**Product**
A column-type palletizing robot for filled bags, supplied with the roller table from which it picks them.

**Who needs it, and why**
Small feed, flour and fertilizer plants still stack bags by hand. They have low halls and no robot specialist.

**Goals**
- Bags up to 50 kg, about 400 mm wide, 600 to 700 long and 150 thick. They arrive lumpy and must be stacked flat.
- 450 bags an hour onto a pallet at right angles to the line. A second pallet place opposite the line may run at 300 an hour.
- Pallets 1,200 x 1,000 mm and 150 high; stacks up to 1,800 mm above the floor.

**Limits**
- Height in use: 3,600 mm.
- Robot's base: within 1,100 mm square.
- Robot and table together: 1,800 kg.
- Factory cost: EUR 18,000 a set, without the control cabinet.

**Fits to**
- 380 V three-phase, 6 kW; plant air at 0.6 MPa.
- Incoming bags at 590 mm above the floor.
- Tool face to ISO 9409-1-125-6-M10, so that plants can change grippers.
- Level concrete floor, which may be drilled.

**Loads and duty**
- Two shifts, about 4,000 hours a year, indoors in fine dust.
- A bag that runs up against the end of the table pushes with 500 N.
- After an emergency stop, or a loss of power or air, the arm must not sink and the bag must not fall.

**Making**
- 200 sets a year.
- The maker is a plate and sheet-metal shop that welds and assembles. It has no foundry, and its only large milling machine is a flat-bed router.

# The design

**What a bag every eight seconds asks**

450 an hour leaves 8.0 s a bag. The bottom layer is the slowest: the claw rises 605 mm off the table, turns 90 degrees, goes down 860 mm, opens and returns. At 1 m/s with ramps of 6 m/s², the four lift moves take 3.6 s. At 75 degrees a second, two turns take 3.0 s. The claw's two strokes add 0.5 s, so the cycle is 7.1 s. Reach and wrist move during the turn.

I estimate the trolley at 26 kg, the gripper at 33 and the covered arm at 120. With a bag, 109 kg hangs at the wrist, at up to 1,900 mm from the slew axis.

**Where to put the lift**

The lift could sit at the end of a fixed high arm. With the claw 2,005 mm up, the trolley is at about 2,590, and a mast with 1,710 mm of stroke would then stand 4,300 mm high. The hall allows 3,600. So the whole arm climbs the column.

The column turns on a ring at its foot. Turning the arm on the carriage instead would add the ring and its drive to the lifted mass. For reach, a trolley on two rails beats an elbow, which needs a second large bearing and reducer.

**Keeping it upright**

With the arm out and the trolley braking at 1.8 kN, 2.6 m up, about 7.1 kN·m tips the robot over the edge of a 950 mm plate. Its standing mass of some 1,080 kg rights it with 1,080 x 9.81 x 0.475 = 5.0 kN·m. Ballast would add about 440 kg and break the 1,800 kg limit. The plate is drilled for eight M20 anchors instead; the far row takes 2.1 / 0.875 = 2.4 kN, little for M20 in sound concrete.

**Lifting within 6 kW**

Carriage, arm, trolley, gripper and bag come to about 272 kg. Lifted bare at 1 m/s they need 2.7 kW before losses. A 208 kg counterweight inside the column leaves 64 kg, or 0.6 kN.

One 12B-2 chain joins the two over a 21-tooth sprocket. A 2 kW servo motor and a 20:1 worm gearbox give 6.4 x 20 / 0.064 x 0.8 = 1.6 kN rated and 4.8 kN peak. Eight ramps of 0.17 s at about 3.4 kN in 8 s come to 1.4 kN as a root mean square. A ball screw of this length would cost more and need covers against dust.

The chain is open, so neither side may outrun gravity: the lift never brakes at more than 6 m/s². The motor's 8 N·m brake holds 2.5 kN at the chain.

**Turning the column**

The slewing ring is a sealed four-point bearing with 90 internal teeth. A 2 kW motor, a 40:1 planetary reducer and a 15-tooth pinion give 1,350 N·m rated and 2,500 peak. The inertia is about 109 x 1.9² + 120 x 1.72 = 600 kg·m², so the column reaches full speed in about 0.3 s.

The pinion's teeth carry 2,500 / 0.225 = 11 kN over 50 mm of face, hence alloy steel 42CrMo4. The two pallet places and the table lie within its range of 165 degrees each way. Cables can stand that by twisting over 1.5 m on the slew axis, so no slip ring is needed.

**A column sized by its contents**

The column is a 400 x 380 mm box of 8 mm S235, folded as two channels and welded. Bending stresses it by only about 10 MPa, even beside the window in its foot. Its size comes from the counterweight, the cable duct and two size 30 rails 320 mm apart.

A welded foot with a turntable on it would not lie flat on the router. So column and turntable are milled separately, then joined by eight M16 screws and two dowels. The arm meets the carriage in the same way. Rail pads are welded on and skimmed afterwards.

**An arm that is loaded 1.8 million times a year**

Two 100 x 50 x 5 tubes leave a gap of 210 mm, in which the wrist hangs. The wrist's load bends them about 2 mm at full reach: 1,069 N x 1.6³ m³ / (3EI).

Fatigue matters more. Where the root deck ends, the moment swings by about 3.1 kN·m, or 47 MPa in bare tubes. That is too much for a weld across them. The rail pads therefore run on to the deck and are butt-welded to it through their full thickness. I estimate 28 MPa there, against a limit of 37.

A 0.75 kW motor, a 10:1 worm gearbox and a 30 mm toothed belt drive the trolley with 0.6 kN rated and 1.8 kN peak.

The trolley's stroke begins at 930 mm from the slew axis. The open claw sweeps 478 mm round the wrist, and the turntable with its pointer reaches out 366, so the two need 844. The inner buffer, pressed solid, stops the wrist at 856. With a stroke from 700 it would stop at 626, and only the controller would keep the claw off the turntable.

**Wrist and claw**

A 0.4 kW motor and a hollow 100:1 rotary table turn the bag at 180 degrees a second. Air hoses and sensor leads pass through the bore. A second bearing, 190 mm lower, shares the tilting moment. At the tool end an 8 mm dowel takes 200 N·m at 26 mm radius, which is 153 MPa in shear.

Suction would leak on dusty woven bags, so two rows of six tines close under the bag. Each 50 mm cylinder pushes with 1,178 N on a 71 mm lever, giving 83 N·m. Half a bag at the very tips, rising at 6 m/s², needs 53. But a trolley that stops within 32 mm throws 50 kg against one row with 780 N, 175 mm below its shaft: 137 N·m, less friction. Gentler braking or larger cylinders must cure that.

**Getting tines under a bag**

The rollers stand 120.65 mm apart and the tines 120, so each tine drops into a 60 mm gap. A drum on trailing arms levels the lumps. It rests 90 mm over the belt and can rise to 190, which lets a 150 mm bag through. The end stop hangs on two 8 mm stays: 250 N x 137 mm gives about 79 MPa at their upper bolt slots. Every bag repeats it, and plate with holes endures about 66 (EN 1993-1-9, category 90), so the stays must become 10 mm thick, which gives 50.

**Making 200 a year**

Castings would need tooling, and the maker has no foundry. Nearly everything is cut plate, folded sheet or sawn tube, welded and painted. The main turned or milled pieces are the shafts, the pinion, the wrist's flange and housing, the trolley plate and the claw's arms and levers. Motors, gearboxes, rails, chains and rollers are catalogue goods.

**Stopping safely**

Every main axis has a limit switch and polyurethane buffers. An emergency stop brakes the drives first; then the torque goes off, three brakes set and the air is vented. A pilot-operated check valve on each cylinder keeps the claw shut.

Someone who clears a bag may stand under the arm, and the brake holds it only through the chain. So the carriage has two clamps on the lift rails, which springs set as soon as their air is vented. They hold 2 x 2.0 = 4.0 kN without the chain, against the arm's 272 x 9.81 = 2.7 kN. A throttle at each clamp lets the lift come to rest first.

**Assembly and service**

The base goes down first, then the column with its turntable, the slew drive, the carriage, the counterweight and the head. The counterweight rests on a parking bolt while the chain is hung. Arm, gripper, cables and covers follow. A hatch in the drum reaches plugs and switches, and two windows in the column reach the cables and the counterweight.

**Check against the brief**

- 450 bags an hour: met by calculation, 7.1 s at the slowest layer. Opposite the line: met by calculation, 9.5 s against 12, if the claw climbs over a full first stack while it turns.
- 50 kg: met by calculation in the drives. Open in the claw, as above, and in the arm until the fatigue of its root plate's welds is worked out.
- Bag sizes: to be tested. The guides and the levelling drum suit them, but the shut claw is 368 mm wide inside and squeezes a 400 mm bag by 32. How flat the bags lie is also to be tested. If they lie badly, the claw must be wider or its wrist shaft longer.
- Stack of 1,800 mm: met; the tines' undersides reach 2,005. On an empty pallet the first layer drops at least 165 mm, and some 200 beside a bag already laid, because the carriage cannot pass below the turntable.
- Pallet size: met. With its near edge 750 mm from the axis, no bag centre is nearer than 950, where the reach begins at 930, and the farthest is at 1,760 of 1,900.
- Height: met, under 3,240 mm over the cables. Base: met, 950 mm square.
- Mass: met by estimate, 1,480 kg.
- 380 V: met. 6 kW: to be tested. The nameplates add up to 6.27 kW, but lift and slew largely take turns. Their overlapping peak must be worked out, and the moves staggered if it passes 6.
- Air at 0.6 MPa and the tool face: met. Infeed height: met, with rollers at 590 and the belt at 592; the levelling feet trim it.
- 500 N on the end stop: met for a single push, but open for lasting use until the stays are 10 mm thick.
- Dust and two shifts: to be tested. Bearings and rail blocks are sealed, but the cover is open below. Gearbox, chain and rail lives are still to be calculated.
- Arm and bag held after a stop or failure: to be tested, once the claw is strong enough.
- Cost: not costed; the parts must be priced before release. Folded plate, worm gearboxes and the chain serve it.
- No robot specialist: not shown; plant staff must try the controls.

Weak spots: the rail clamps hold a standing arm, but nothing catches it in time if the chain parts on the run. The chain's pull is 272 x 15.8 = 4.3 kN, against a breaking load of about 58. Nobody may be in the cell then, so its door must stop the robot. The two upper lift buffers take an estimated 290 J of their 300 if the counterweight's own buffer does not share the blow. A test must show that it does, or larger ones are needed.

design.py (build123d, millimetres) builds the pieces and their assembly, and ends with product, the parts list, where each made piece names the folder of its shop programs. Its other words: bodies: what moves as one, the first standing still; joins: how the copies of a body hold; joints: a tree, each at 0 in the pose drawn; stops: copies that meet at the end of a range; loops: pins that close a linkage; couples: gears, screws, belts and cables; cables: drawn only; order: each copy with the way it comes from, and how far; show: about six seconds of the product at work; stands: false if it is held, hung or bolted down; mounted: what a wall, door or bench holds; slings: cloth or cord fast to two bodies; yearly: how many are made in a year; spec: the ratings, loads, sizes and flows of such a product; drives: what moves each axis; tools: tool points with their payload. Part 1 of 7:

FILE: design.py
"""Single-column bag palletizer: slew, lift, reach and wrist, a pneumatic claw, and the roller table that it picks from."""

import functools
import math

from build123d import *

# The slew axis is z, the arm points along +y, and the cable chains hang on the -x side.

# ---------------------------------------------------------------- base
BASE_TURN = 3  # the base and the table stand so many degrees off the arm
FLOOR_W, FLOOR_T, FLOOR_R = 950, 20, 40
ANCHOR_PITCH, ANCHOR_HOLE = 400, 22  # M20 anchors
DRUM_D, DRUM_T, DRUM_H = 710, 12, 305
DRUM_PORT, DRUM_PORT_Z = 80, 130
DRUM_TAPS = [(175, 243), (175, 214), (197, 213), (202, 174)]  # spare M6 holes in the drum: angle, height
HAND_HOLE, HATCH_W, HATCH_T, HATCH_SCREWS = 180, 230, 2, 196  # the way to the plugs and switches in the drum
FLANGE_T, FLANGE_BORE = 25, 450
SEAT = 1  # depth of the machined seats that centre the slewing ring
FIXTURE_R, FIXTURE_HOLE = 320, 6.6  # holes that hold the flange down on the router
GUSSET_T = 20
GUSSET = [(0, 0), (128, 0), (128, 45), (80, 100), (80, 215), (42, 255), (0, 255)]
FLANGE_Z = FLOOR_T + DRUM_H
RING_Z = FLANGE_Z + FLANGE_T - SEAT
RING_D, RACE_D, RING_H, RING_STEP, BALL_D = 666, 570, 70, 17, 25
FLANGE_SEAT, TABLE_SEAT = RACE_D - 1.7, (RACE_D - 2, RING_D + 0.3)  # 0.3 over the rings
RING_BOLTS, OUTER_BOLT_R, INNER_BOLT_R, RING_SINK = 20, 315, 258, 14
MODULE, RING_TEETH, PINION_TEETH, SHIFT, BACKLASH = 5, 90, 15, 0.3, 0.2
PINION_Y = -MODULE * (RING_TEETH - PINION_TEETH) / 2
PINION_W, PINION_BORE, PINION_DROP, PINION_WASHER = 80, 40, 18, (56, 6)
PINION_KEYWAY = (PINION_BORE / 2 + 3.3, 12, 0.5)  # its floor from the axis, width, corner radius
DOG_R, DOG_W, DOG_TIP, DOG_T, DOG_H = 185, 120, 30, 25, 150  # the slew's dog, struck on its edge
FIN_Z, FIN_T, FIN_HUB, FIN_FINGER = 150, 25, 70, (90, 24, 170)  # the slew's stop, a lever that rocks between two buffers; its finger: root, tip, length
FIN_LUG_W, FIN_LUG_T, FIN_LUG_R, FIN_HOLE, FIN_PLAY, FIN_PAD_T, FIN_BUFFER_Y = 110, 15, 25, 16.5, 1.1, 10, 130  # the play on each side leaves room for the fin's rolled thickness and paint
FLAG_W, FLAG_T, FLAG_L, FLAG_R, FLAG_ANGLE = 20, 10, 150, 140, 245  # the bars that the slew's and the lift's switches see
STAND_H, STAND_W, STAND_T, STAND_FOOT, STAND_ANGLES = 229, 40, 5, 35, (100, 75, 55)  # home and limit switches
BULKHEAD_X, BULKHEAD_W, BULKHEAD_H, BULKHEAD_T, BULKHEAD_EARTH = 160, 270, 215, 4, (-100, 190)  # it faces the hand hole
M23, M27 = dict(d=23, nut=27, long=55), dict(d=27, nut=32, long=58)  # round connectors, whose wired plugs pass the drum's port
SOCKET_STUB, SOCKET_STUB_L, SOCKET_L, PLUG_Z = 20, 18, 20, 8  # the stub is M20 x 1.5
SOCKET_PITCH, SOCKET_ROWS = 50, ((10, 75), (-10, 130))  # the middles of two rows of five: four motors and the air; the switches and four encoders
PORT_CLIP_AT, PORT_CLIP_TURN = (150, -175), 120  # the clamp of the cabinet's leads
DUMP_Z, DUMP_VALVE = 180, dict(long=70, wide=36, thick=30, port=12, switch=30, coil=55, screws=[(-26, 0), (26, 0)])

# ---------------------------------------------------------------- column
TABLE_D, TABLE_T = 716, 20
TABLE_Z = RING_Z + RING_STEP + RING_H - SEAT
FOOT_Z = TABLE_Z + TABLE_T
CABLE_WELL, PINION_WELL = 70, 134  # the well, the duct and both cable clips lie on the slew axis
SERVICE_HOLE, SERVICE_ANGLES = 28, (-18, 18)  # the column is slewed until these stand over each screw of the inner ring
FOOT_FRAME_T, FOOT_FRAME_SIDE, FOOT_FRAME_FRONT = 23, 50, 40  # the column is screwed to the turntable, so that each fits the router alone
LAND_STOCK, RELIEF = 2, 2  # the column's foot and the arm's root bear on lands that are milled after welding; between the lands they stand back
FOOT_LANDS, FOOT_HEEL = (150, -95), (112, -128)  # y where the front and the rear lands end; inner corner of the rear ones
FOOT_SCREWS = [(side * x, y) for side in (-1, 1) for x, y in ((134, -150), (166, -115), (110, 170), (50, 170))]  # from below, inside the slewing ring, where a key reaches them from the drum
FOOT_DOWELS, TABLE_FIXTURES, FOOT_FIXTURES = [(-166, 168), (166, 168)], (332, 100), [(-168, -150), (168, -150), (0, 172)]  # the fixture holes hold the plates down for milling
DUCT_D, DUCT_T, DUCT_Z, DUCT_L = 70, 2, 470, 1220  # the tube that keeps the twisting cables from the counterweight
DUCT_BUSH, DUCT_PLAY = dict(bore=56, lip=74, thick=6, long=20, tight=0.06), 7  # a rounded bush in each end; the play to the counterweight
ADAPTER_W, ADAPTER_T, ADAPTER_SCREWS = 210, 12, (172, 90)  # the slew reducer's plate; the play of its screws sets the mesh
CLIP_D, CLIP_WALL, CLIP_W, CLIP_EAR, CLIP_Z = 35, 3, 17, 32, 1750  # the cables twist between a clip in the drum and one at this height
LANES = [(4.5, 11.5), (8, -11), (13.5, -0.5), (-1.5, -4.5), (8, 4.5), (1, 3), (-7.5, -10.5), (-5.5, 9.5), (6.5, -3), (-11, -1), (0, -13), (11.5, 9.5), (3, -8)]  # how they fill the clips
COLUMN_W, COLUMN_FRONT, COLUMN_BACK, COLUMN_SEAM = 400, 200, -180, 10
COLUMN_T, COLUMN_R, COLUMN_H = 8, 12, 2491
COLUMN_IN = COLUMN_W / 2 - COLUMN_T
CLIP_BAR_W, CLIP_BAR_T, CLIP_BAR_HOLES, CLIP_BAR_EARTHS = 40, 8, (224, COLUMN_IN - CLIP_EAR), ([(0, 112)], [(-9, 112), (9, 112)])  # in the drum and in the column
COLUMN_Z = FOOT_Z + RELIEF
HEAD_Z = COLUMN_Z + COLUMN_H
PANEL_W, PANEL_H, PANEL_T, PANEL_ZS = 360, 352, 2, (1713, 2670)
PANEL_SCREW_X, PANEL_SCREW_Z, WINDOW = 168, 162, (280, 280)
HOUSING_W, HOUSING_Y, HOUSING_TOP, HOUSING_LIP = 280, -262, 855, 30  # the box over the slew motor
HOUSING_SCREW_ZS, FOOT_WINDOW = (510, 690, 870), (250, 390)
SIDE_PORT, SIDE_PORT_Y, SIDE_PORT_Z = 60, -104, 2195
RIB_T, RIB_WINDOW, RIB_ZS = 8, (60, 150, -130, -40), (1000, 1430, 2000, 2420)
CLEAT_W, CLEAT_L, CLEAT_T, CLEAT_YS, HEAD_SCREW_X = 34, 40, 15, (-135, -25), 174
LUG_T, LUG_Y, LUG_Z, LUG_EYE, LUG_DROP = 15, 40, 2888, (79, -38), 165
POINTER_W, POINTER_H, POINTER_T, POINTER_SCREWS = 24, 100, 4, [(-25, 342), (25, 342)]
PAD_W, PAD_T, SKIM = 40, 13, 1  # the rail pads are milled after welding
LIFT_RAIL = dict(w=28, h=26, waist=20.5, pitch=80, screw=8, head=14, sink=12, top=42, gap=6, wide=90, body=58, flange=16, long=97.4, steel=70, holes=(52, 72), thread=10, deep=16)  # size 30, flanged
LIFT_RAIL_X, LIFT_RAIL_L, LIFT_RAIL_HOLES = 160, 2470, 31
LIFT_RAIL_Y, LIFT_RAIL_Z = COLUMN_FRONT + PAD_T, FOOT_Z + 8 + LIFT_RAIL_L / 2
LIFT_DOWN, LIFT_UP, LIFT_UNDER, LIFT_OVER, SWITCH_LEAD = 110, 1600, 60, 88, 2  # the working stroke, and the way on to the buffers below and above; the limit switches trip just past the stroke
LIFT_SWITCH_X, SLACK_SWITCH_Y, SLACK_SWITCH_Z = 125, -23, 600  # the switch in the column sees the counterweight only in an overrun, or if the chain has stretched or parted

# ---------------------------------------------------------------- drives: catalogue servo motors and reducers
SERVO_130 = dict(frame=130, spigot=110, circle=145, screw=8, flange=12, shaft=22, reach=50, long=165, cap=28)  # 2 kW, with brake
SERVO_80 = dict(frame=80, spigot=70, circle=90, screw=6, flange=8, shaft=19, reach=35, long=140, cap=24)  # 0.75 kW, with brake
SERVO_60 = dict(frame=60, spigot=50, circle=70, screw=5, flange=7, shaft=14, reach=30, long=115, cap=22)  # 0.4 kW
PLANETARY = dict(frame=142, spigot=130, pilot=15, circle=165, flange=15, long=150, key=63, thread=36)
WORM_75 = dict(centres=75, half=86, top=119, wide=112, face=118, bore=30, worm=31, feet=(120, 90), foot=10, screw=10, hole=11.5, servo=SERVO_130)
WORM_50 = dict(centres=50, half=60, top=84, wide=87, face=85, bore=25, worm=29, feet=(80, 70), foot=8, screw=8, hole=8.5, servo=SERVO_80)
ROTARY = dict(frame=140, high=45, offset=80, face=125, out=100, drop=6, bore=40, pilot=50, screws=116, circle=86, sensor=-35)
SLEW_RATIO, LIFT_RATIO, REACH_RATIO, WRIST_RATIO = 40, 20, 10, 100
SLIP = 0.03  # a shaft's play in a keyed hub or a pilot
KEY_W, KEY_DEPTH, KEY_H = 8, 4, 7  # DIN 6885 for shafts of 25 and 30
END_WASHER_D, END_WASHER_T, END_THREAD, COLLAR_DS = 44, 5, 22, (40, 32)  # the collars of the head and reach shafts

# ---------------------------------------------------------------- head, chain and counterweight
HEAD_T, HEAD_W, HEAD_FRONT, HEAD_BACK = 12, 412, 265, -186
HEAD_LIP_HOLES = [(-115, 235), (-160, 235)]  # spare holes in the lip, in front of the upright
HEAD_PORT, HEAD_PORT_AT, HEAD_OPENING = 40, (45, -145), (112, 48)  # the counterweight's anchor passes the opening in an overrun
CHAIN_12B = dict(pitch=19.05, roller=12.07, bush=8.3, inner=11.68, plate=1.8, high=16.1, pin=5.72, rows=(-9.73, 9.73), wide=42.2, tooth=10.8)
CHAIN_08B = dict(pitch=12.7, roller=8.51, inner=7.75, plate=1.6, high=11.8, pin=4.45, rows=(0,), wide=17, tooth=7)
SPROCKET_TEETH = 21
SPROCKET_R = CHAIN_12B["pitch"] / 2 / math.sin(math.pi / SPROCKET_TEETH)
CARRIAGE_Y = LIFT_RAIL_Y + LIFT_RAIL["top"]
CHAIN_Y = (COLUMN_FRONT + CARRIAGE_Y) / 2
SHAFT_Y, SHAFT_Z = CHAIN_Y - SPROCKET_R, HEAD_Z + HEAD_T + WORM_75["half"]
WEIGHT_Y = SHAFT_Y - SPROCKET_R
LIFT_BOX_X, SPROCKET_HUB = 114, (70, -40, 16)  # hub: diameter, from x, to x
UPRIGHT_X, UPRIGHT_T, UPRIGHT_W, UPRIGHT_OVER = -90, 15, 124, 64
BRACE_T, BRACE = 10, [(0, 0), (88, 0), (88, 10), (10, 118), (0, 118)]
HEAD_SHAFT = (-100, LIFT_BOX_X + WORM_75["wide"] / 2 + 3)
HEAD_KEYS = [(-12, 45), (LIFT_BOX_X, 80)]  # middle, length
UCF206 = dict(side=108, bolts=83, flange=14, high=31, middle=18, rim=40, long=38, short=16)
ANCHOR_W, ANCHOR_D, ANCHOR_H, ANCHOR_SCREW_X, ANCHOR_PIN_L, ANCHOR_PIN_Z = 104, 40, 56, 38, 62, 15.5
ANCHOR_FINGER_H = 25  # two fingers, each as wide as an inner link, carry the chain's last pin between its plates
CHAIN_TOP = SHAFT_Z + SPROCKET_R * math.sin(math.pi / 2 / SPROCKET_TEETH) - CHAIN_12B["pitch"]  # the first pin of each straight run
CHAIN_RUNS, CHAIN_WRAP = (99, 18), 12  # links in the front and the rear run, and between them: 129, with an outer link at each end
ANCHOR_Z, WEIGHT_TOP = [CHAIN_TOP - links * CHAIN_12B["pitch"] - ANCHOR_PIN_Z for links in CHAIN_RUNS]
WEIGHT_W, WEIGHT_D, SLAB_T, SLABS, WEIGHT_END_T = 372, 172, 50, 8, 15
TIE_X, TIE_L, TIE_OUT, GUIDE_NOTCH = 85, 500, 41, (28, 24)  # the rods leave 12 mm for the slabs' rolled thickness and paint
BUFFER_40, BUFFER_50, BUFFER_60, BUFFER_100 = dict(d=40, h=40, thread=8, stud=13), dict(d=50, h=50, thread=10, stud=13), dict(d=60, h=60, thread=10, stud=18), dict(d=100, h=80, thread=12, stud=18)  # cellular polyurethane
HEAD_BUFFER, WEIGHT_BUFFER = {**BUFFER_50, "h": 75}, {**BUFFER_100, "h": 100}
WEIGHT_Z = WEIGHT_TOP - SLABS * SLAB_T - 2 * WEIGHT_END_T  # it lands on its own buffer as the carriage meets the head
WEIGHT_LUG, WEIGHT_LUG_AT = dict(long=64, high=46, thick=10, eye=20), (70, 55)  # two eyes for the crane's shackles
PARK_BOSS_D, PARK_BOSS_L, PARK_BOLT, PARK_BOLT_L = 50, 25, 20, 90  # a bolt in the column's +x side; screwed home, it reaches 33 under the counterweight and carries it
PARK_Y, PARK_Z = 45, round(WEIGHT_Z + LIFT_DOWN + LIFT_UNDER)  # the chain then has 10 of slack with the carriage on its buffers
GUIDE_W, GUIDE_T, GUIDE_L = 30, 10, 2430
SHOE_W, SHOE_L, SHOE_T, SHOE_X, SHOE_SCREW_Y, SHOE_PLAY = 60, 62, 15, 135, 18, 0.5

# ---------------------------------------------------------------- carriage and arm
CARRIAGE_W, CARRIAGE_T, CARRIAGE_Z, BLOCK_PITCH = 420, 20, 885, 330
BLOCK_SEAT_X = LIFT_RAIL_X - LIFT_RAIL["wide"] / 2 - 1  # from here outward the plate is milled for the blocks
RAIL_CLAMP, RAIL_CLAMP_SINK = dict(long=100, wide=90, holes=(40, 72), thread=8, deep=18, port=12, port_z=24), (14, 9)  # between the blocks; the arm's root covers its sunk screws
SHELF_W, SHELF_D, SHELF_T, SHELF_BUFFER_X, SHELF_BUFFER_Y = 216, 49, 15, 75, 5
SHELF_ZS = (FOOT_Z + LIFT_DOWN + LIFT_UNDER + BUFFER_50["h"], 1065)
STOP_BAR_D, STOP_BAR_X, STOP_BAR_L = 40, 80, HEAD_Z - HEAD_BUFFER["h"] - LIFT_UP - LIFT_OVER - SHELF_ZS[1] - SHELF_T  # the lift's upper stops
ROOT_W, ROOT_H, ROOT_T, ROOT_LAND, ROOT_FIXTURES = 330, 230, 23, 50, (90, 184)  # lands and fixture holes
ROOT_BOLTS = [(x, z) for x in (-146, -92, 92, 146) for z in (-92, 92)]
ROOT_DOWELS, ROOT_DOWEL_FITS = [(0, -92), (0, 92)], (11.98, 12.02, 12.3)  # pressed into the carriage; in the arm one locates and one clocks
ROOT_Y = CARRIAGE_Y + CARRIAGE_T - SEAT
ARM_W, ARM_Z, ARM_TIP, ARM_END_T = 310, 845, 2110, 6
TUBE_W, TUBE_H, TUBE_T, TUBE_R = 50, 100, 5, 7.5
TUBE_X, TUBE_Y, ARM_TOP = (ARM_W - TUBE_W) / 2, ROOT_Y + ROOT_T, ARM_Z + TUBE_H
TUBE_L = ARM_TIP - ARM_END_T - TUBE_Y
REACH_RAIL = dict(w=23, h=22, waist=16.6, pitch=60, screw=6, head=11, sink=9, top=40, gap=5.5, wide=48, body=48, flange=10, long=84, steel=58, holes=(35, 35), thread=6, deep=8)  # size 25
REACH_RAIL_X, REACH_RAIL_Y, REACH_RAIL_L, REACH_RAIL_HOLES = 126, 1240, 1550, 26
ARM_PAD_W, ARM_PAD_T = 30, 9
REACH, REACH_MIN, REACH_MAX, REACH_OVER = 1210, 930, 1900, 37  # radius of the wrist axis, and the braking distance from each end to its buffer; the inner end keeps the open claw off the turntable
DECK_T, DECK_W, DECK_WINDOW, DECK_WINGS, DECK_TONGUE, TIP_DECK = 10, 290, (200, 347), 450, (-70, 95, 490), (2028, 2104)
ARM_PAD_ROOT, ARM_PAD_BEVEL = DECK_WINGS - REACH_RAIL_Y, 45  # each rail pad runs on to the root deck and is bevelled for a full butt weld to it, so that the tubes' tops are plated without a break
ROOT_GUSSET_T, ROOT_GUSSET_X, ROOT_GUSSET = 15, 118, [(6, 0), (80, 0), (80, 6), (6, 45), (0, 45), (0, 6)]  # these and the deck halve the stress in the root's welds
STOP_H, STOP_T, STOP_Z = 60, 20, 912  # the bars between the tubes that carry the reach's buffers
PILLAR_D, PILLAR_H, DRIVE_PLATE_T, DRIVE_PLATE_Y = 25, 40, 10, (360, 494)
REACH_BOX_X, PULLEY_Y, BELT_X = 15, 440, 106
PILLARS = [(REACH_BOX_X + x, y) for x in (-58, 58) for y in (375, 476)]
PULLEY_Z = ARM_TOP + DECK_T + PILLAR_H + DRIVE_PLATE_T + WORM_50["half"]
BELT_PITCH, BELT_W, PULLEY_TEETH, BELT_RUN = 8, 30, 25, 203  # HTD 8M; teeth from pulley to pulley
BELT_BACK, BELT_LAND, BELT_TOOTH = 1.55, 0.7, 3.2
PULLEY_R, PULLEY_W, IDLER_Y = BELT_PITCH * PULLEY_TEETH / 2 / math.pi, 38, PULLEY_Y + BELT_PITCH * BELT_RUN
REACH_SHAFT = (REACH_BOX_X - WORM_50["wide"] / 2 - 3, BELT_X + PULLEY_W / 2 - 1)
REACH_KEYS = [(REACH_BOX_X, 63), (BELT_X - 1, 28)]
EAR_W, EAR_T, EAR_GAP, EAR_SCREW_L = 76, 12, 40, 45
TRAY_W, TRAY_H, TRAY_T, TRAY_Y = 98, 50, 2, 400
REACH_HOME_Y, REACH_SWITCH_Z = 900, 948
LEAD_CLIP, LEAD_CLIP_YS, LEAD_CLIP_Z = dict(d=9, wall=1.5, w=12, ear=13, screw=5), [450, *[680 + 270 * k for k in range(5)]], 881
JUNCTION_X, TROLLEY_JUNCTION_AT, JUNCTION, ARM_EARTH = 25, (-122, 28), (56, 90, 34), (-90, 420)

# ---------------------------------------------------------------- arm cover
COVER_T, COVER_R, COVER_W, COVER_Y, COVER_NOSE = 1.5, 2, 354, 355, 2132
SKIRT_Z, COVER_Z, KNEE_Z, COVER_TOP = 908, 935, 1125, 1320
BROW_Y, LID_END, LID_FLANGE, COVER_LIP, LIP_HOLE_Z = 1962, 1868, 30, 20, 1150
SLOT_Y, SLOT_Z, SLOT_W = (530, 2045), 1136, 58
SKIRT_SCREW_Z, SKIRT_SCREW_YS = 918, [490 + 307 * k for k in range(6)]
LID_SCREW_X, LID_SCREW_YS = 159, [400 + 284 * k for k in range(6)]

# ---------------------------------------------------------------- cable chains
BIG_CHAIN = dict(pitch=47, wide=78, high=35, wall=2.5, pin=10, lane=9, cables=(9, 7, 7, 8, 7, 7, 8, 5))
SMALL_CHAIN = dict(pitch=30, wide=38, high=22, wall=2, pin=6, lane=8.3, cables=(8, 7, 7, 8))
END_WALL = 3  # of a chain's end connector
SADDLE_L, SADDLE_EAR, SADDLE_CAP, SQUEEZE = 12, 6, 10, 0.3  # each end connector grips the cables between a grooved saddle and a screwed cap
MAIN_X, MAIN_R, MAIN_BEND_Z = -328, 128, 750
MOVING_Z, FIXED_Z, BRACKET_T, BRACKET_H, BRACKET_END = CARRIAGE_Z + BLOCK_PITCH / 2, 2060, 5, 80, -376
MOVING_Y = ROOT_Y - BIG_CHAIN["high"] / 2 - 2 * END_WALL
FIXED_Y = MOVING_Y - 2 * MAIN_R
FIXED_FACE = FIXED_Y + ROOT_Y - MOVING_Y
FEED_X, FEED_Y, FEED_R, FEED_BEND_Z, FEED_LINKS = -COLUMN_W / 2 - BIG_CHAIN["wide"] / 2, -14, 130, 2022, (15, 27)
MAIN_LINKS, BRACKET_SCREWS = (28, 6), [(-15, FIXED_Z - 20), (-15, FIXED_Z + 20)]
SMALL_X, SMALL_R, SMALL_BEND_Y, SMALL_FIXED_Y, SMALL_MOVING, SMALL_LINKS = -75, 63, 1580, 1270, -25, (11, 13)  # the bend is 7.9 diameters of the servo cable
GUTTER_Y, GUTTER_W, GUTTER_T, GUTTER_WALLS = (345, 2025), 60, 4, (46, 20)

# ---------------------------------------------------------------- trolley and wrist
TROLLEY_W, TROLLEY_BACK, TROLLEY_FRONT, TROLLEY_TONGUE, TROLLEY_T = 304, -160, 75, 128, 15
TROLLEY_NOTCH, TROLLEY_STEP = (-65, 95, -124), (71, 42)  # the step passes the reach's idler, and the reach's switches see the edges of both
TROLLEY_Z = ARM_TOP + ARM_PAD_T + REACH_RAIL["top"]
TROLLEY_TOP = TROLLEY_Z + TROLLEY_T
TROLLEY_BLOCK_YS, TROLLEY_BORE, TROLLEY_PORT, BLOCK_SINK = (-117, -2), 72, (SMALL_X, -100, 44), (11, 6.5)
CLAMP_W, CLAMP_L, CLAMP_Y, CLAMP_SCREWS = 60, 100, -70, (42, 76)
CLAMP_H, CLAMP_GROOVE = 28.1, 5.5
SMALL_TOP = TROLLEY_Z - 2 * END_WALL - SMALL_CHAIN["high"] / 2
GUTTER_Z = 2 * SMALL_TOP - 2 * SMALL_R - TROLLEY_Z
VALVE_STAND_X, VALVE_STAND_Y, VALVE_STAND_L, VALVE_STAND_H, VALVE_STAND_W, VALVE_STAND_T = -105, -105, 110, 115, 47, 5
VALVE = dict(body=67, tall=35, thick=22, pilot=14, coil=29, long=169, outlets=22.5, exhausts=39, screws=[(-11, -13), (11, -13)])  # 5/2, G1/4, two coils
VALVE_Y, VALVE_Z, VALVE_STAND_SCREWS = -138, 90, [(-TUBE_X, -145), (-TUBE_X, -65)]
G_QUARTER, G_EIGHTH = (13.16, 1.337), (9.73, 0.907)  # ISO 228: diameter, pitch
QUILL_D, QUILL_END, QUILL_L, QUILL_FLANGE, QUILL_CIRCLE = 69, 64, 245, 10, 52
ROTARY_Z = TROLLEY_TOP + PILLAR_H
QUILL_Z = ROTARY_Z - ROTARY["drop"]
WRIST_HOUSING_D, WRIST_HOUSING_L, WRIST_HOUSING_CIRCLE = 100, 120, 86  # its bearing and the rotary table's, 190 apart, share the tilting moment
WRIST_BEARING, CIRCLIP = dict(bore=65, out=85, wide=10, ball=5.5), dict(groove=62, wide=2.65, thick=2.5, out=73)  # 61813; DIN 471 65 x 2.5
WRIST_BEARING_Z, BEARING_FIT = TROLLEY_Z - WRIST_HOUSING_L, 0.02  # k5 on the shaft, H7 in the housing
WRIST_DOWEL, WRIST_DOWEL_FITS, WRIST_DOWEL_ANGLE, WRIST_DOWEL_DEEP = 8, (7.98, 8.02), 30, 12  # one at each end of the wrist shaft carries the torque and clocks the flange
WRIST_LANE_R, WRIST_LINES, WRIST_CLAMP_L = 13, (6, 6, 4, 4) * 2, 25  # hoses and leads in the shaft's bore; a rubber insert grips them at its lower end
WRIST_DOG_T, WRIST_DOG_RIM, WRIST_DOG_R, WRIST_STOP_ANGLE = 10, 53, 68, 167  # the dog meets the stop's paddle two degrees past the range
STOP_RING_D, STOP_RING_BORE, STOP_RING_T = 138.5, 100, 12  # the wrist's stop, a ring that turns between the four pillars
PADDLE, PADDLE_T, PADDLE_H, PADDLE_PLAY, WRIST_BUFFER_Y = (55, 122), 12, 27, 0.5, 100  # its paddle lies between two buffers and under a limit switch
POST, POST_SCREWS, POST_SINK = (20, 54, 41), 34, (14, 8.5)  # the buffers' posts
POST_X = PADDLE_T / 2 + PADDLE_PLAY + BUFFER_40["h"] + POST[0] / 2
TOOL_D, TOOL_T, TOOL_CIRCLE, TOOL_PILOT, TOOL_RECESS, PILOT_H = 160, 28, 125, 80, 14.5, 4  # ISO 9409-1-125-6-M10: recess 80 H7, 8.5 deep to the screws' heads
TOOL_DOWEL_FITS = (10.02, 9.98)  # the standard's 10 H7 in the flange; the pin is pressed into the gripper plate
CENTRING_D, CENTRING_BORE, CENTRING_HS = 74, 66, (10, 14)  # the gripper's spigot is a ring, shut in between plate and flange
TOOL_Z = QUILL_Z - QUILL_L + PILOT_H - TOOL_T

# ---------------------------------------------------------------- gripper
PLATE_W, PLATE_L, PLATE_T, PLATE_SCREW_Y = 400, 280, 12, 100
PROFILE, PROFILE_L, PROFILE_X, T_SLOT = 50, 610, 175, dict(mouth=10, wide=20, lip=6, deep=14)
PROFILE_Z = TOOL_Z - PLATE_T - PROFILE / 2
UCP205 = dict(high=36.5, long=140, wide=38, bolts=105, foot=15, hub=34.5, body=27, rim=34, ring=36, short=14)
CLAW_Y, CLAW_Z, CLAW_SHAFT_D, CENTRE_HOLE = 185, PROFILE_Z - PROFILE / 2 - UCP205["high"], 25, 5
HUB_R, HUB_T, BUSH_D, CLAW_ARM_X, LEVER_X = 32, 20, 42, 213, -248
LEVER_R, LEVER_END_R, STROKE = 75, 19, 50
CLAW_SWING = 2 * math.degrees(math.asin(STROKE / 2 / LEVER_R))
PIN_Y, PIN_Z = CLAW_Y + STROKE / 2, CLAW_Z + LEVER_R * math.cos(math.radians(CLAW_SWING / 2))
BAR_W, BAR_T, BAR_L, BAR_Y, BAR_ZS = 25, 10, 660, 15, (-88, -183)  # from the claw's shaft
LEG_W, TINE_T, TINE_W, TINE_PITCH, TINES, TINE_DROP, TINE_TIP = 25, 15, 16, 120, 6, 270, -135
CYLINDER = dict(bore=50, side=65, long=156, cap=33, bolts=46.5, rod=20, out=37, thread=32, eye=27)  # ISO 15552, 50 x 50
ROD_END_L, ROD_END_W, ROD_NUT, EYE_W, EYE_PIN, EYE_PLAY = 64, 21, 8, 32, 12, 0.25
CYLINDER_X = LEVER_X - HUB_T / 2 - 3 - ROD_END_W / 2
CYLINDER_Y = PIN_Y - ROD_END_L - ROD_NUT - CYLINDER["out"] - STROKE
PIVOT_Y = CYLINDER_Y - CYLINDER["long"] - CYLINDER["eye"]
PIVOT_PLATE, PIVOT_SCREW_Y, BOSS_D, BOSS_THREAD = (100, 50, 12), 35, 30, 35
PIVOT_SHOULDER, PIVOT_SINK = 50, 15  # the shoulder stands in a bore of the boss, which keeps the bending off the thread
BOSS_L = -CYLINDER_X - EYE_W / 2 - EYE_PLAY - PROFILE_X - PROFILE / 2 - PIVOT_PLATE[2]

# ---------------------------------------------------------------- roller table and hood, about the table's middle line
TABLE_X, PICK_RADIUS = -1840, 1800
SIDE_X, SIDE_T, SIDE_Z, SIDE_TOP, END_TOP, END_T, SIDE_FLANGE, SIDE_Y = 420, 5, 440, 585, 548, 8, 32, (-440, 1690)
SIDE_SEAM = 626  # the roller table's sides meet those of the infeed here
FINGER_W, FINGER_TOP, NOTCH_Z = 56, 608, 562
ROLLER_D, ROLLER_Z, ROLLER_TEETH, ROLLER_RUN, DRIVE_RUN = 60, 560, 15, 9.5, 19.5  # runs in chain pitches
ROLLER_PITCH = ROLLER_RUN * CHAIN_08B["pitch"]
ROLLER_YS = [k * ROLLER_PITCH for k in range(-3, 7)]  # the last one drives the infeed belt
TAIL_Y, TAKE_UP, AXLE_D, ROLLER_FROM, ROW_XS = 1620, 30, 15, -335, (-374, -353)
INFEED_W, INFEED_X, INFEED_T = 600, -TABLE_X - PICK_RADIUS, 2  # belt and guides are centred under the claw
BED_W, BED_T, BED_LIP, BED_Y, BED_RIB_YS, VENT = 700, 3, 32, (770, 1570), (830, 1120, 1335, 1530), 4  # the belt's bed lies on four tubes, which also carry the press roller's stands
BED_Z = ROLLER_Z + ROLLER_D / 2 - BED_T
TAIL_L, TAIL_CROWN, TAIL_AXLE_D, TAKE_UP_X, TAKE_UP_LUG = 640, 1, 20, 385, (30, 26)  # a screw on each side tightens the belt, to 1 kN in all, and trims its run
LEG, LEG_T, LEG_R, LEG_YS, LEG_Z, FOOT_PLATE_T = 50, 3, 5, (-250, 1250), 68, 15
GEAR_MOTOR = dict(high=85, shaft=22, holes=(65, 130), foot=14, x=-290)
GEAR_MOTOR_Z = ROLLER_Z - DRIVE_RUN * CHAIN_08B["pitch"]
MOTOR_PLATE_W, MOTOR_PLATE_T, MOTOR_BASE_L, TABLE_EARTH = 110, 12, 226, (0, 126)
JACKS, JACK_L, JACK_GAP = (80, 196), 70, 25  # the motor's base stands between nuts on four studs: it goes 6 up to close the drive chain, and 14 down to tighten it
DRIVE_GUARD_T, DRIVE_GUARD_X, DRIVE_GUARD, DRIVE_GUARD_SCREWS = 3, SIDE_FLANGE - SIDE_X, (50, 100, 195), [(-403, ROLLER_YS[0] + y) for y in (-30, 30)]
STRETCHER_ZS = (GEAR_MOTOR_Z - GEAR_MOTOR["high"] - 2 * MOTOR_PLATE_T - JACK_GAP - LEG / 2, SIDE_Z - LEG / 2)
GUARD_T, GUARD_W, GUARD_TOP, GUARD_Z = 1.5, 82, 625, 572
GUARD_YS, GUARD_SCREW_YS = [(SIDE_Y[0], 625), (627, 825)], [(-405, 300, 605), (660, 745)]  # the long guard and the short one
GUARD_END_SCREWS, GUARD_LUG = [(17, 598), (58, 598)], (70, 565, 607)
HOOD_T, HOOD_Y, HOOD_Z, HOOD_TOP, HOOD_FLANGE, FASCIA_Z = 2, (830, 1690), 535, 1050, 40, 862
HOOD_SCREW_X, HOOD_FOOT_YS, ROOF_SCREW_YS, FASCIA_SCREW_ZS = 400, (880, 1260, 1670), [880 + 152 * k for k in range(6)], (885, 955, 1022)
CURTAIN_W, CURTAIN_Z, CURTAIN_STRIPS, CURTAIN_SCREW_Z, CURTAIN_SCREW_XS = 750, 600, 10, 874, (-345, -115, 115, 345)
PRESS_D, PRESS_L, PRESS_AXLE, PRESS_FLATS, PRESS_X = 165, 640, 30, 25, 340  # the drum motor that levels the bags with its weight
PRESS_PIVOT, PRESS_ARM, PRESS_SWING, PRESS_SHOULDER = (1530, 765), (200, 50, 12), 30, 16  # it rests 90 over the belt and can rise to 190
PRESS_STAND, PRESS_STAND_X, PRESS_STOP = (-220, -120, 25, 100, 10), 354, 100  # from the pivot: its toe, its front, its back and its top; its thickness
PRESS_PAD, PRESS_PAD_Y = (50, 40, 10), -180  # each arm comes down on a buffer that stands on this pad
PRESS_LEDGE = -PRESS_ARM[1] / 2 - BUFFER_40["h"] - PRESS_PAD[2]
STAY_W, STAY_T, STAY_R, STAY_Z, STAY_TOP, STAY_BOLT_ZS, STAY_LIP = 50, 8, 10, 450, 660, (468, 525), 54
SLIDER_L, GUIDE_SLIDER_LS, SLIDER_T, SLIDER_BOLTS, STRAP = 180, (295, 215), 5, 56, (40, 86, 6)  # a slider's head and a strap grip the lips of the fence or a guide
FENCE_L, FENCE_H, FENCE_X, FENCE_Y, FENCE_Z, FENCE_STAYS = 665, 106, 45, -342, STAY_TOP + SLIDER_T / 2, 185
CHANNEL_DEEP, CHANNEL_LIP, LIP_TAPER = 24, 16, 45
LANE, WING_Y, WING_RISE, WING_H = 430, 790, 30, 100  # the guides slide from 380 to 455, as the open claw is 490 wide; they stand as set for bags of 400
WING_Z = FENCE_Z + WING_RISE
WING_TIP, WING_CHANNEL, WING_KNEE, WING_MOUTH, WING_FLARE = -110, 30, 70, 350, 75  # they flare by 15 degrees inside the hood
WING_TAB, WING_SLOT, WING_POST_X, WING_POST = 148, (116, 47), 110, (40, 122, 8)
STAY_SCREW, FITTING_T = 36, 3
PICKET_W, PICKET_H, PICKET_T, PICKET_PITCH, PICKET_BOLT_Z, PICKET_SCREW, SENSOR_BAR = 25, 225, 8, 423, 535, 165, (460, 45)
NEAR_PICKETS, FAR_PICKETS = (0, 452), (-181, 523)  # middle along the table, lower end
PICKET_TAB, PICKET_TAB_Z = (40, 4), 552  # a finger tab on each near picket
LONE_PICKET, LONE_BOLT_Z = (700, 505), 520  # on the far side, by the hood

# ---------------------------------------------------------------- standard parts
CLEAR = {4: 4.5, 5: 5.5, 6: 6.6, 8: 9, 10: 11, 12: 13.5, 16: 17.5, 20: 22}
PITCH = {4: 0.7, 5: 0.8, 6: 1, 8: 1.25, 10: 1.5, 12: 1.75, 16: 2, 20: 2.5}
CAP_HEAD = {4: (7, 3), 5: (8.5, 4), 6: (10, 5), 8: (13, 6), 10: (16, 8), 12: (18, 10), 16: (24, 14)}  # diameter, key
BUTTON_HEAD = {5: (9.5, 2.75, 3), 6: (10.5, 3.3, 4)}  # diameter, height, key
HEXAGON = {6: (10, 4, 5.2), 8: (13, 5.3, 6.8), 10: (16, 6.4, 8.4), 12: (18, 7.5, 10.8), 16: (24, 10, 14.8), 20: (30, 12.5, 18)}  # flats, head, nut
LOCK_NUT = {6: 7, 8: 9.2, 12: 14.4, 16: 19.6}  # height with the nylon ring
CLINCH_HOLE, LUG_THICK, LUG_LONG = 6.4, 1, 26.5  # for M5 clinch nuts; M6 ring terminals
WASHER = {8: (8.4, 16, 1.6), 10: (10.5, 20, 2), 12: (13, 24, 2.5), 16: (17, 30, 3)}
SWITCH_D, SWITCH_L, SWITCH_OUT, SWITCH_SET, TAB_W, TAB_T, TAB_HOLE, TAB_FOOT = 12, 50, 33, 10, 30, 3, 25, 35  # M12 x 1 barrel switches and their brackets

X, Y, Z = Vector(1, 0, 0), Vector(0, 1, 0), Vector(0, 0, 1)
ON = (Align.CENTER, Align.CENTER, Align.MIN)
CUT = Mode.SUBTRACT


# ================================================================ helpers
def at(x=0, y=0, z=0, up=Z, along=None):
    """A place whose z points up and whose x points along."""
    return Location(Plane((x, y, z), x_dir=along or (Y if abs(up.X) > 0.9 else X), z_dir=up))


def grid(dx, dy, x=0, y=0):
    return [(x + i * dx / 2, y + j * dy / 2) for i in (-1, 1) for j in (-1, 1)]


def polar(r, angle):
    return r * math.cos(math.radians(angle)), r * math.sin(math.radians(angle))


def ring_of(r, count, start=0):
    return [polar(r, start + 360 * k / count) for k in range(count)]


def row(pitch, count):
    return [(k - (count - 1) / 2) * pitch for k in range(count)]


def outline(corners):
    """A face through corners (x, y) or (x, y, radius)."""
    points, ends, edges = [Vector(*c[:2]) for c in corners], [], []
    for k, (p, corner) in enumerate(zip(points, corners)):
        a, b = (points[k - 1] - p).normalized(), (points[(k + 1) % len(points)] - p).normalized()
        r, half = corner[2] if len(corner) > 2 else 0, math.radians(a.get_angle(b)) / 2
        ends.append((p + a * r / math.tan(half), p + b * r / math.tan(half)))
        if r:
            edges.append(Edge.make_three_point_arc(ends[-1][0], p + (a + b).normalized() * (r / math.sin(half) - r), ends[-1][1]))
    edges += [Edge.make_line(p[1], q[0]) for p, q in zip(ends, ends[1:] + ends[:1]) if (p[1] - q[0]).length > 1e-6]
    face = Face(Wire.combine(edges)[0])
    return face if face.normal_at().Z > 0 else -face


def rect(x0, x1, y0, y1, r=0):
    return outline([(x0, y0, r), (x1, y0, r), (x1, y1, r), (x0, y1, r)])


def strip(points, t, r=None):
    """The section of a folded sheet that lies to the left of the points, with inside radius r."""
    r, near = r or t, [Vector(*p) for p in points]
    left = [Z.cross(b - a).normalized() for a, b in zip(near, near[1:])]
    far = [near[0] + left[0] * t, *[p + (a + b) * t / (1 + a.dot(b)) for p, a, b in zip(near[1:], left, left[1:])], near[-1] + left[-1] * t]
    radii = [(0, 0), *[(r + t, r) if a.cross(b).Z > 0 else (r, r + t) for a, b in zip(left, left[1:])], (0, 0)]
    return outline([(p.X, p.Y, q[0]) for p, q in zip(near, radii)] + [(p.X, p.Y, q[1]) for p, q in zip(far, radii)][::-1])


def holes(points, d):
    """Through holes along z in the part being built."""
    with Locations(*points):
        Hole(d / 2)


def bores(places, d, depth):
    """Holes that start at the places and run against their z."""
    with Locations(*places):
        Cylinder(d / 2, depth, align=(Align.CENTER, Align.CENTER, Align.MAX), mode=CUT)


def disc(d, z0, z1, x=0, y=0, mode=Mode.ADD):
    with Locations((x, y, z0)):
        Cylinder(d / 2, z1 - z0, align=ON, mode=mode)


def block(x0, x1, y0, y1, z0, z1, mode=Mode.ADD):
    with Locations((min(x0, x1), min(y0, y1), min(z0, z1))):
        Box(abs(x1 - x0), abs(y1 - y0), abs(z1 - z0), align=Align.MIN, mode=mode)


def slot(length, w, x=0, y=0, angle=0):
    with BuildSketch(mode=Mode.PRIVATE) as sketch:
        with Locations((x, y)):
            SlotOverall(length, w, rotation=angle)
    return sketch.face()


def hexagon(flats, z=0):
    return Pos(0, 0, z) * outline(ring_of(flats / math.sqrt(3), 6))


def turned(corners):
    """The section (r, z) of a round piece, to revolve about z."""
    return Plane.XZ * outline(corners)


def involute_gear(teeth, root, tip, thicker):
    """An outline with a tooth on +x."""
    pitch, angle, edges = MODULE * teeth / 2, math.radians(20), []
    base = pitch * math.cos(angle)
    half = (MODULE * (math.pi / 2 + 2 * SHIFT * math.tan(angle)) + thicker) / 2 / pitch + math.tan(angle) - angle
    start = max(root, base)
    radii = [start + (tip - start) * (k / 5) ** 1.5 for k in range(6)]
    flank = [(r, math.degrees(half - math.tan(math.acos(base / r)) + math.acos(base / r))) for r in radii]
    for k in range(teeth):
        middle, step = 360 * k / teeth, 360 / teeth
        for side in (-1, 1):
            edges.append(Edge.make_spline([Vector(*polar(r, middle + side * a)) for r, a in flank]))
            if root < base:
                edges.append(Edge.make_line(polar(root, middle + side * flank[0][1]), polar(base, middle + side * flank[0][1])))
        edges.append(Edge.make_three_point_arc(*[polar(tip, middle + side * flank[-1][1]) for side in (-1, 0, 1)]))
        edges.append(Edge.make_three_point_arc(*[polar(root, middle + a) for a in (flank[0][1], step / 2, step - flank[0][1])]))
    face = Face(Wire.combine(edges, 1e-4)[0])
    return face if face.normal_at().Z > 0 else -face


def sprocket_outline(chain, teeth):
    """Sprocket teeth with a roller's seat on +x."""
    r, seat, corners = chain["pitch"] / 2 / math.sin(math.pi / teeth), chain["roller"] / 2 + 0.15, []
    for k in range(teeth):
        gap = [(r + 0.2 * chain["pitch"], -0.5 * chain["pitch"] + 0.6, 0), (r - seat, -0.72 * seat, 0.9 * seat), (r - seat, 0.72 * seat, 0.9 * seat), (r + 0.2 * chain["pitch"], 0.5 * chain["pitch"] - 0.6, 0)]
        corners += [(*tuple(Vector(x, y).rotate(Axis.Z, 360 * k / teeth))[:2], radius) for x, y, radius in gap]
    return outline(corners)


def along_pins(pins):
    """A place at each pin of a chain, its x toward the next pin."""
    return [Location(p, (0, 0, math.degrees(math.atan2(q.Y - p.Y, q.X - p.X)))) for p, q in zip(pins, pins[1:])]


def linked(link, places):
    return [solid.moved(place) for place in places for solid in link.solids()]


# ================================================================ standard fasteners
@functools.cache
def make_cap_screw(d, length):  # ISO 4762
    head, key = CAP_HEAD[d]
    with BuildPart() as screw:
        revolve(turned([(0, -length), (d / 2 - 0.6, -length), (d / 2, 0.6 - length), (d / 2, 0), (head / 2, 0), (head / 2, 0.9 * d), (head / 2 - 0.1 * d, d), (0, d)]), Axis.Z)
        extrude(hexagon(key, d), -0.55 * d, mode=CUT)
    return screw.part


@functools.cache
def make_button_screw(d, length):  # ISO 7380
    head, high, key = BUTTON_HEAD[d]
    with BuildPart() as screw:
        revolve(turned([(0, -length), (d / 2, -length), (d / 2, 0), (head / 2, 0), (head / 2, 0.2 * high), (0.37 * head, 0.75 * high), (0.24 * head, high), (0, high)]), Axis.Z)
        extrude(hexagon(key, high), -0.6 * high, mode=CUT)
    return screw.part


@functools.cache
def make_hex_bolt(d, length):  # ISO 4017
    with BuildPart() as bolt:
        extrude(hexagon(HEXAGON[d][0]), HEXAGON[d][1])
        disc(d, -length, 0)
    return bolt.part


@functools.cache
def make_set_screw(d, length):  # ISO 4026
    with BuildPart() as screw:
        revolve(turned([(0, -length), (d / 3, -length), (d / 2, d / 6 - length), (d / 2, 0), (0, 0)]), Axis.Z)
        extrude(hexagon(d / 2), -d / 3, mode=CUT)
    return screw.part


def make_nut(d, high=None):  # ISO 4032; thin, ISO 4035
    with BuildPart() as nut:
        extrude(hexagon(HEXAGON[d][0]), high or HEXAGON[d][2])
        Hole(d / 2)
    return nut.part


def make_lock_nut(d):  # ISO 7040
    with BuildPart() as nut:
        extrude(hexagon(HEXAGON[d][0]), HEXAGON[d][2])
        disc(0.9 * HEXAGON[d][0], 0, LOCK_NUT[d])
        Hole(d / 2)
    return nut.part


def make_washer(d):  # ISO 7089
    with BuildPart() as washer:
        disc(WASHER[d][1], 0, WASHER[d][2])
        Hole(WASHER[d][0] / 2)
    return washer.part


def make_dowel(d, length):  # ISO 2338
    with BuildPart() as pin:
        disc(d, 0, length)
        chamfer(pin.edges().filter_by(GeomType.CIRCLE), d / 10)
    return pin.part


def make_tie_rod(d, length):
    with BuildPart() as rod:
        disc(d, -length, 0)
    return rod.part


def make_clinch_nut():  # M5
    with BuildPart() as nut:
        disc(8.7, 0, 2)
        disc(CLINCH_HOLE, -0.9, 0)
        Hole(2.5)
    return nut.part


def make_key(length, w=KEY_W, h=KEY_H):  # DIN 6885 A
    with BuildPart() as key:
        extrude(slot(length, w), h)
    return key.part


def make_buffer(size):
    with BuildPart() as buffer:
        disc(size["d"], 0, size["h"])
        fillet(buffer.edges().sort_by(Axis.Z)[-1], 3)
        disc(size["thread"], -size["stud"], 0)
    return buffer.part


def make_floor_anchor():
    """An M20 anchor bolt with a flanged head; it is drawn as far as the floor."""
    with BuildPart() as anchor:
        disc(37, 0, 3)
        extrude(hexagon(30, 3), 12.5)
        disc(20, -FLOOR_T, 0)
    return anchor.part

def make_switch():
    """A barrel switch; it looks along +z, and z = 0 is the face of its bracket."""
    with BuildPart() as switch:
        disc(SWITCH_D, SWITCH_OUT - SWITCH_L, SWITCH_OUT - 4)
        disc(SWITCH_D - 2, SWITCH_OUT - 4, SWITCH_OUT)
        disc(8, SWITCH_OUT - SWITCH_L - 8, SWITCH_OUT - SWITCH_L)  # its plug
    return switch.part


def make_grommet(d, t):
    with BuildPart() as grommet:
        revolve(turned([(d / 2 - 4, -3), (d / 2 + 4, -3), (d / 2 + 4, 0), (d / 2, 0), (d / 2, t), (d / 2 + 4, t), (d / 2 + 4, t + 3), (d / 2 - 4, t + 3)]), Axis.Z)
    return grommet.part


def make_duct_bush():
    """z = 0 is the duct's end."""
    b, wall = DUCT_BUSH, DUCT_D / 2 - DUCT_T + DUCT_BUSH["tight"] / 2
    bore, lip = b["bore"] / 2, b["lip"] / 2
    with BuildPart() as bush:
        revolve(turned([(bore, -b["long"], 3), (wall - 1, -b["long"]), (wall, 2 - b["long"]), (wall, 0), (lip, 0), (lip, b["thick"], 2), (bore, b["thick"], b["thick"])]), Axis.Z)
    return bush.part


def make_service_plug():
    with BuildPart() as plug:
        disc(SERVICE_HOLE + 6, 0, 2)
        disc(SERVICE_HOLE + 0.4, -10, 0)
        disc(SERVICE_HOLE - 5, -10, 0, mode=CUT)
    return plug.part


# ================================================================ bought drives; a motor's face lies on z = 0 and its shaft points down
def motor_screws(servo):
    return ring_of(servo["circle"] / 2, 4, 45)


def motor_section(servo, less=0):
    """The frame's square with its corners cut back for the flange screws."""
    half, corner = servo["frame"] / 2 - less, servo["circle"] / 2 / math.sqrt(2) - CAP_HEAD[servo["screw"]][0] / 2 - 1
    return outline([(*tuple(Vector(x, y).rotate(Axis.Z, a))[:2], r) for a in (0, 90, 180, 270) for x, y, r in ((half, corner, 1), (corner, corner, 4), (corner, half, 1))])


def make_motor_case(servo):
    f, top = servo["frame"], servo["long"] - servo["cap"]
    with BuildPart() as case:
        extrude(rect(-f / 2, f / 2, -f / 2, f / 2, 0.06 * f), servo["flange"])
        extrude(motor_section(servo), top)
        disc(servo["spigot"], -3, 0)
        block(-0.14 * f, 0.14 * f, f / 2, f / 2 + 0.2 * f, top - 0.32 * f, top - 4)  # the power plug
        disc(0.45 * f + 1, 14, top - 8, mode=CUT)  # the stator's bore
        disc(servo["shaft"] + 0.1, -3, top, mode=CUT)
        holes(motor_screws(servo), CLEAR[servo["screw"]])
    return case.part


def make_motor_encoder(servo):
    f, top = servo["frame"], servo["long"]
    with BuildPart() as cap:
        extrude(Pos(0, 0, top - servo["cap"]) * motor_section(servo, 1), servo["cap"])
        chamfer(cap.faces().sort_by(Axis.Z)[-1].edges(), 0.8)
        block(-0.1 * f, 0.1 * f, f / 2 - 1, f / 2 + 0.14 * f, top - servo["cap"] + 4, top - 4)  # the encoder's plug
        disc(0.4 * f, top - servo["cap"], top - 6, mode=CUT)
    return cap.part


def make_motor_rotor(servo):
    f, top, r = servo["frame"], servo["long"] - servo["cap"], servo["shaft"] / 2
    with BuildPart() as rotor:
        disc(servo["shaft"], -servo["reach"], top + 6)
        disc(0.45 * f, 14.1, top - 8.1)  # magnets, and the brake's hub where there is one
        disc(0.35 * f, top + 6, top + 8)  # the code disc
        block(0, r + 2, -2.5, 2.5, 2 - servo["reach"], -10)  # its key
    return rotor.part


def motor_seat(servo, place):
    """Cuts the pilot, the shaft's way and the four threads of a motor's seat."""
    bores([place], servo["spigot"] + 0.05, 3.5)
    bores([place], servo["shaft"] + 5, 8)
    bores([place * Pos(x, y) for x, y in motor_screws(servo)], servo["screw"], 2 * servo["screw"])


def shaft_socket(servo, place):
    bores([place], servo["shaft"], servo["reach"] + 0.5)
    with Locations(place * Pos(servo["shaft"] / 4 + 1.1, 0, 0)):
        Box(servo["shaft"] / 2 + 2.2, 5, servo["reach"], align=(Align.CENTER, Align.CENTER, Align.MAX), mode=CUT)


def reducer_screws():
    return ring_of(PLANETARY["circle"] / 2, 4, 45)


def make_planetary_housing():
    p, f = PLANETARY, SERVO_130["frame"]
    with BuildPart() as housing:
        extrude(rect(-p["frame"] / 2, p["frame"] / 2, -p["frame"] / 2, p["frame"] / 2, 10), p["flange"])
        disc(p["spigot"] - SLIP, -p["pilot"], 0)
        disc(p["frame"] - 6, p["flange"], p["long"] - 22)
        extrude(Pos(0, 0, p["long"]) * rect(-f / 2, f / 2, -f / 2, f / 2, 8), -22)
        disc(110.2, 20, 75, mode=CUT)  # the ring gear's room
        disc(50.1, -p["pilot"], 20, mode=CUT)
        disc(40.1, 75, p["long"] - 6, mode=CUT)
        motor_seat(SERVO_130, at(z=p["long"]))
        bores([at(x, y, p["flange"]) for x, y in reducer_screws()], CLEAR[10], p["flange"])
    return housing.part


def make_planetary_input():
    with BuildPart() as sun:
        disc(40, 75.1, PLANETARY["long"] - 6.1)
        disc(20, 40, 75.1)
        shaft_socket(SERVO_130, at(z=PLANETARY["long"]))
    return sun.part


def make_planetary_output():
    end = -PINION_DROP - PINION_W + 1
    with BuildPart() as carrier:
        disc(110, 20.1, 74.9)
        disc(50, -PINION_DROP, 20.1)
        disc(PINION_BORE - SLIP, end, -PINION_DROP)
        chamfer(carrier.edges().sort_by(Axis.Z)[0], 1)
        key = (PINION_KEYWAY[1] - SLIP) / 2
        extrude(rect(0, PINION_BORE / 2 + 3, -key, key, PINION_KEYWAY[2]).moved(Pos(0, 0, end + 5)), PLANETARY["key"])  # its key, 12 x 8
        disc(21, 39.5, 75, mode=CUT)
        disc(16, end, end + PLANETARY["thread"], mode=CUT)
    return carrier.part


def worm_seat(box):
    return at(box["face"], box["centres"], 0, X, Z * -1)


def worm_feet(box, upright):
    """The four feet: under the wheel, or, with the motor upright, on the end face."""
    return [at(-box["half"], a, b, -X) if upright else at(a, -box["half"], b, -Y) for a, b in grid(*box["feet"])]


def make_worm_housing(box, upright):
    """The output runs along z, the worm along x."""
    h, w, top, a, f = box["half"], box["wide"] / 2, box["top"], box["centres"], box["servo"]["frame"]
    with BuildPart() as housing:
        extrude(rect(-h, h, -h, top, 6), w, both=True)
        for side in (-1, 1):  # recessed flanks with a bearing boss
            extrude(Pos(0, 0, side * w) * rect(20 - h, h - 20, 20 - h, top - 10, 8), -side * 12, mode=CUT)
        disc(1.15 * h, -w, w)
        for z in row(w / 5, 6):  # cooling fins
            block(-h, 7 - h, 12 - h, a - 0.45 * h, z - w / 16, z + w / 16, CUT)
        for y in row(0.26 * h, 8):
            for side in (-1, 1):
                block(-h, 5 - h, y + (top - h) / 2 - 0.07 * h, y + (top - h) / 2 + 0.07 * h, side * (w - 2), side * (w - 4), CUT)
        bores([at(-h, a, 0, -X)], 0.75 * h, 3)  # the worm's end cap
        with Locations(at(2 - h, a, 0, X)):
            Cylinder(0.16 * h, 2)
        with Locations(at(h, a, 0, X)):
            Cylinder(0.38 * f, box["face"] - h - 10, align=ON)
        extrude(worm_seat(box) * rect(-f / 2, f / 2, -f / 2, f / 2, 0.06 * f), -2 * box["servo"]["screw"])
        disc(2 * a - box["worm"] + 0.5, -14.1, 14.1, mode=CUT)
        disc(box["bore"] + 15.1, -w, w, mode=CUT)
        bores([at(box["face"] - 6, a, 0, X)], box["worm"] + 0.1, box["face"] + h - 18)
        motor_seat(box["servo"], worm_seat(box))
        for u, z in grid(*box["feet"]):  # a pocket over each foot, open to the flank for a spanner
            along, over = (u - 2.2 * box["screw"], u + 2.2 * box["screw"]), (box["foot"] - h, box["foot"] - h + 3 * box["screw"])
            block(*(over + along if upright else along + over), z - math.copysign(2 * box["screw"], z), math.copysign(w, z), CUT)
        bores(worm_feet(box, upright), box["hole"], box["foot"])
    return housing.part


def make_worm(box):
    with BuildPart() as worm:
        with Locations(at(12.1 - box["half"], box["centres"], 0, X)):
            Cylinder(box["worm"] / 2, box["face"] + box["half"] - 18.2, align=ON)
        shaft_socket(box["servo"], worm_seat(box))
    return worm.part


def make_worm_wheel(box):
    w = box["wide"] / 2 + 4
    with BuildPart() as wheel:
        disc(2 * box["centres"] - box["worm"] - 1, -14, 14)
        disc(box["bore"] + 15, -w, w)
        Hole(box["bore"] / 2)
        block(-KEY_W / 2, KEY_W / 2, 0, box["bore"] / 2 + 3.3, -w, w, CUT)
    return wheel.part


def make_rotary_housing():
    """A hollow rotary table with a planetary stage on its input."""
    r, half, f = ROTARY, ROTARY["frame"] / 2, SERVO_60["frame"]
    with BuildPart() as housing:
        extrude(rect(-half, half, -half, half, 8), r["high"])
        extrude(rect(-34, 34, -r["offset"] - 34, 0, 8), r["high"])
        disc(f - 2, r["high"], r["face"] - 14, y=-r["offset"])
        extrude(Pos(0, -r["offset"], r["face"]) * rect(-f / 2, f / 2, -f / 2, f / 2, 4), -14)
        block(r["sensor"] - 12, r["sensor"] + 12, half, half + 14, 12, 32)  # its home sensor
        disc(r["out"] + 0.1, 0, r["high"], mode=CUT)
        disc(132.4, 14.9, 30.1, mode=CUT)
        disc(27.1, 12, r["face"] - 6, y=-r["offset"], mode=CUT)
        motor_seat(SERVO_60, at(0, -r["offset"], r["face"]))
        holes(grid(r["screws"], r["screws"]), CLEAR[8])
    return housing.part
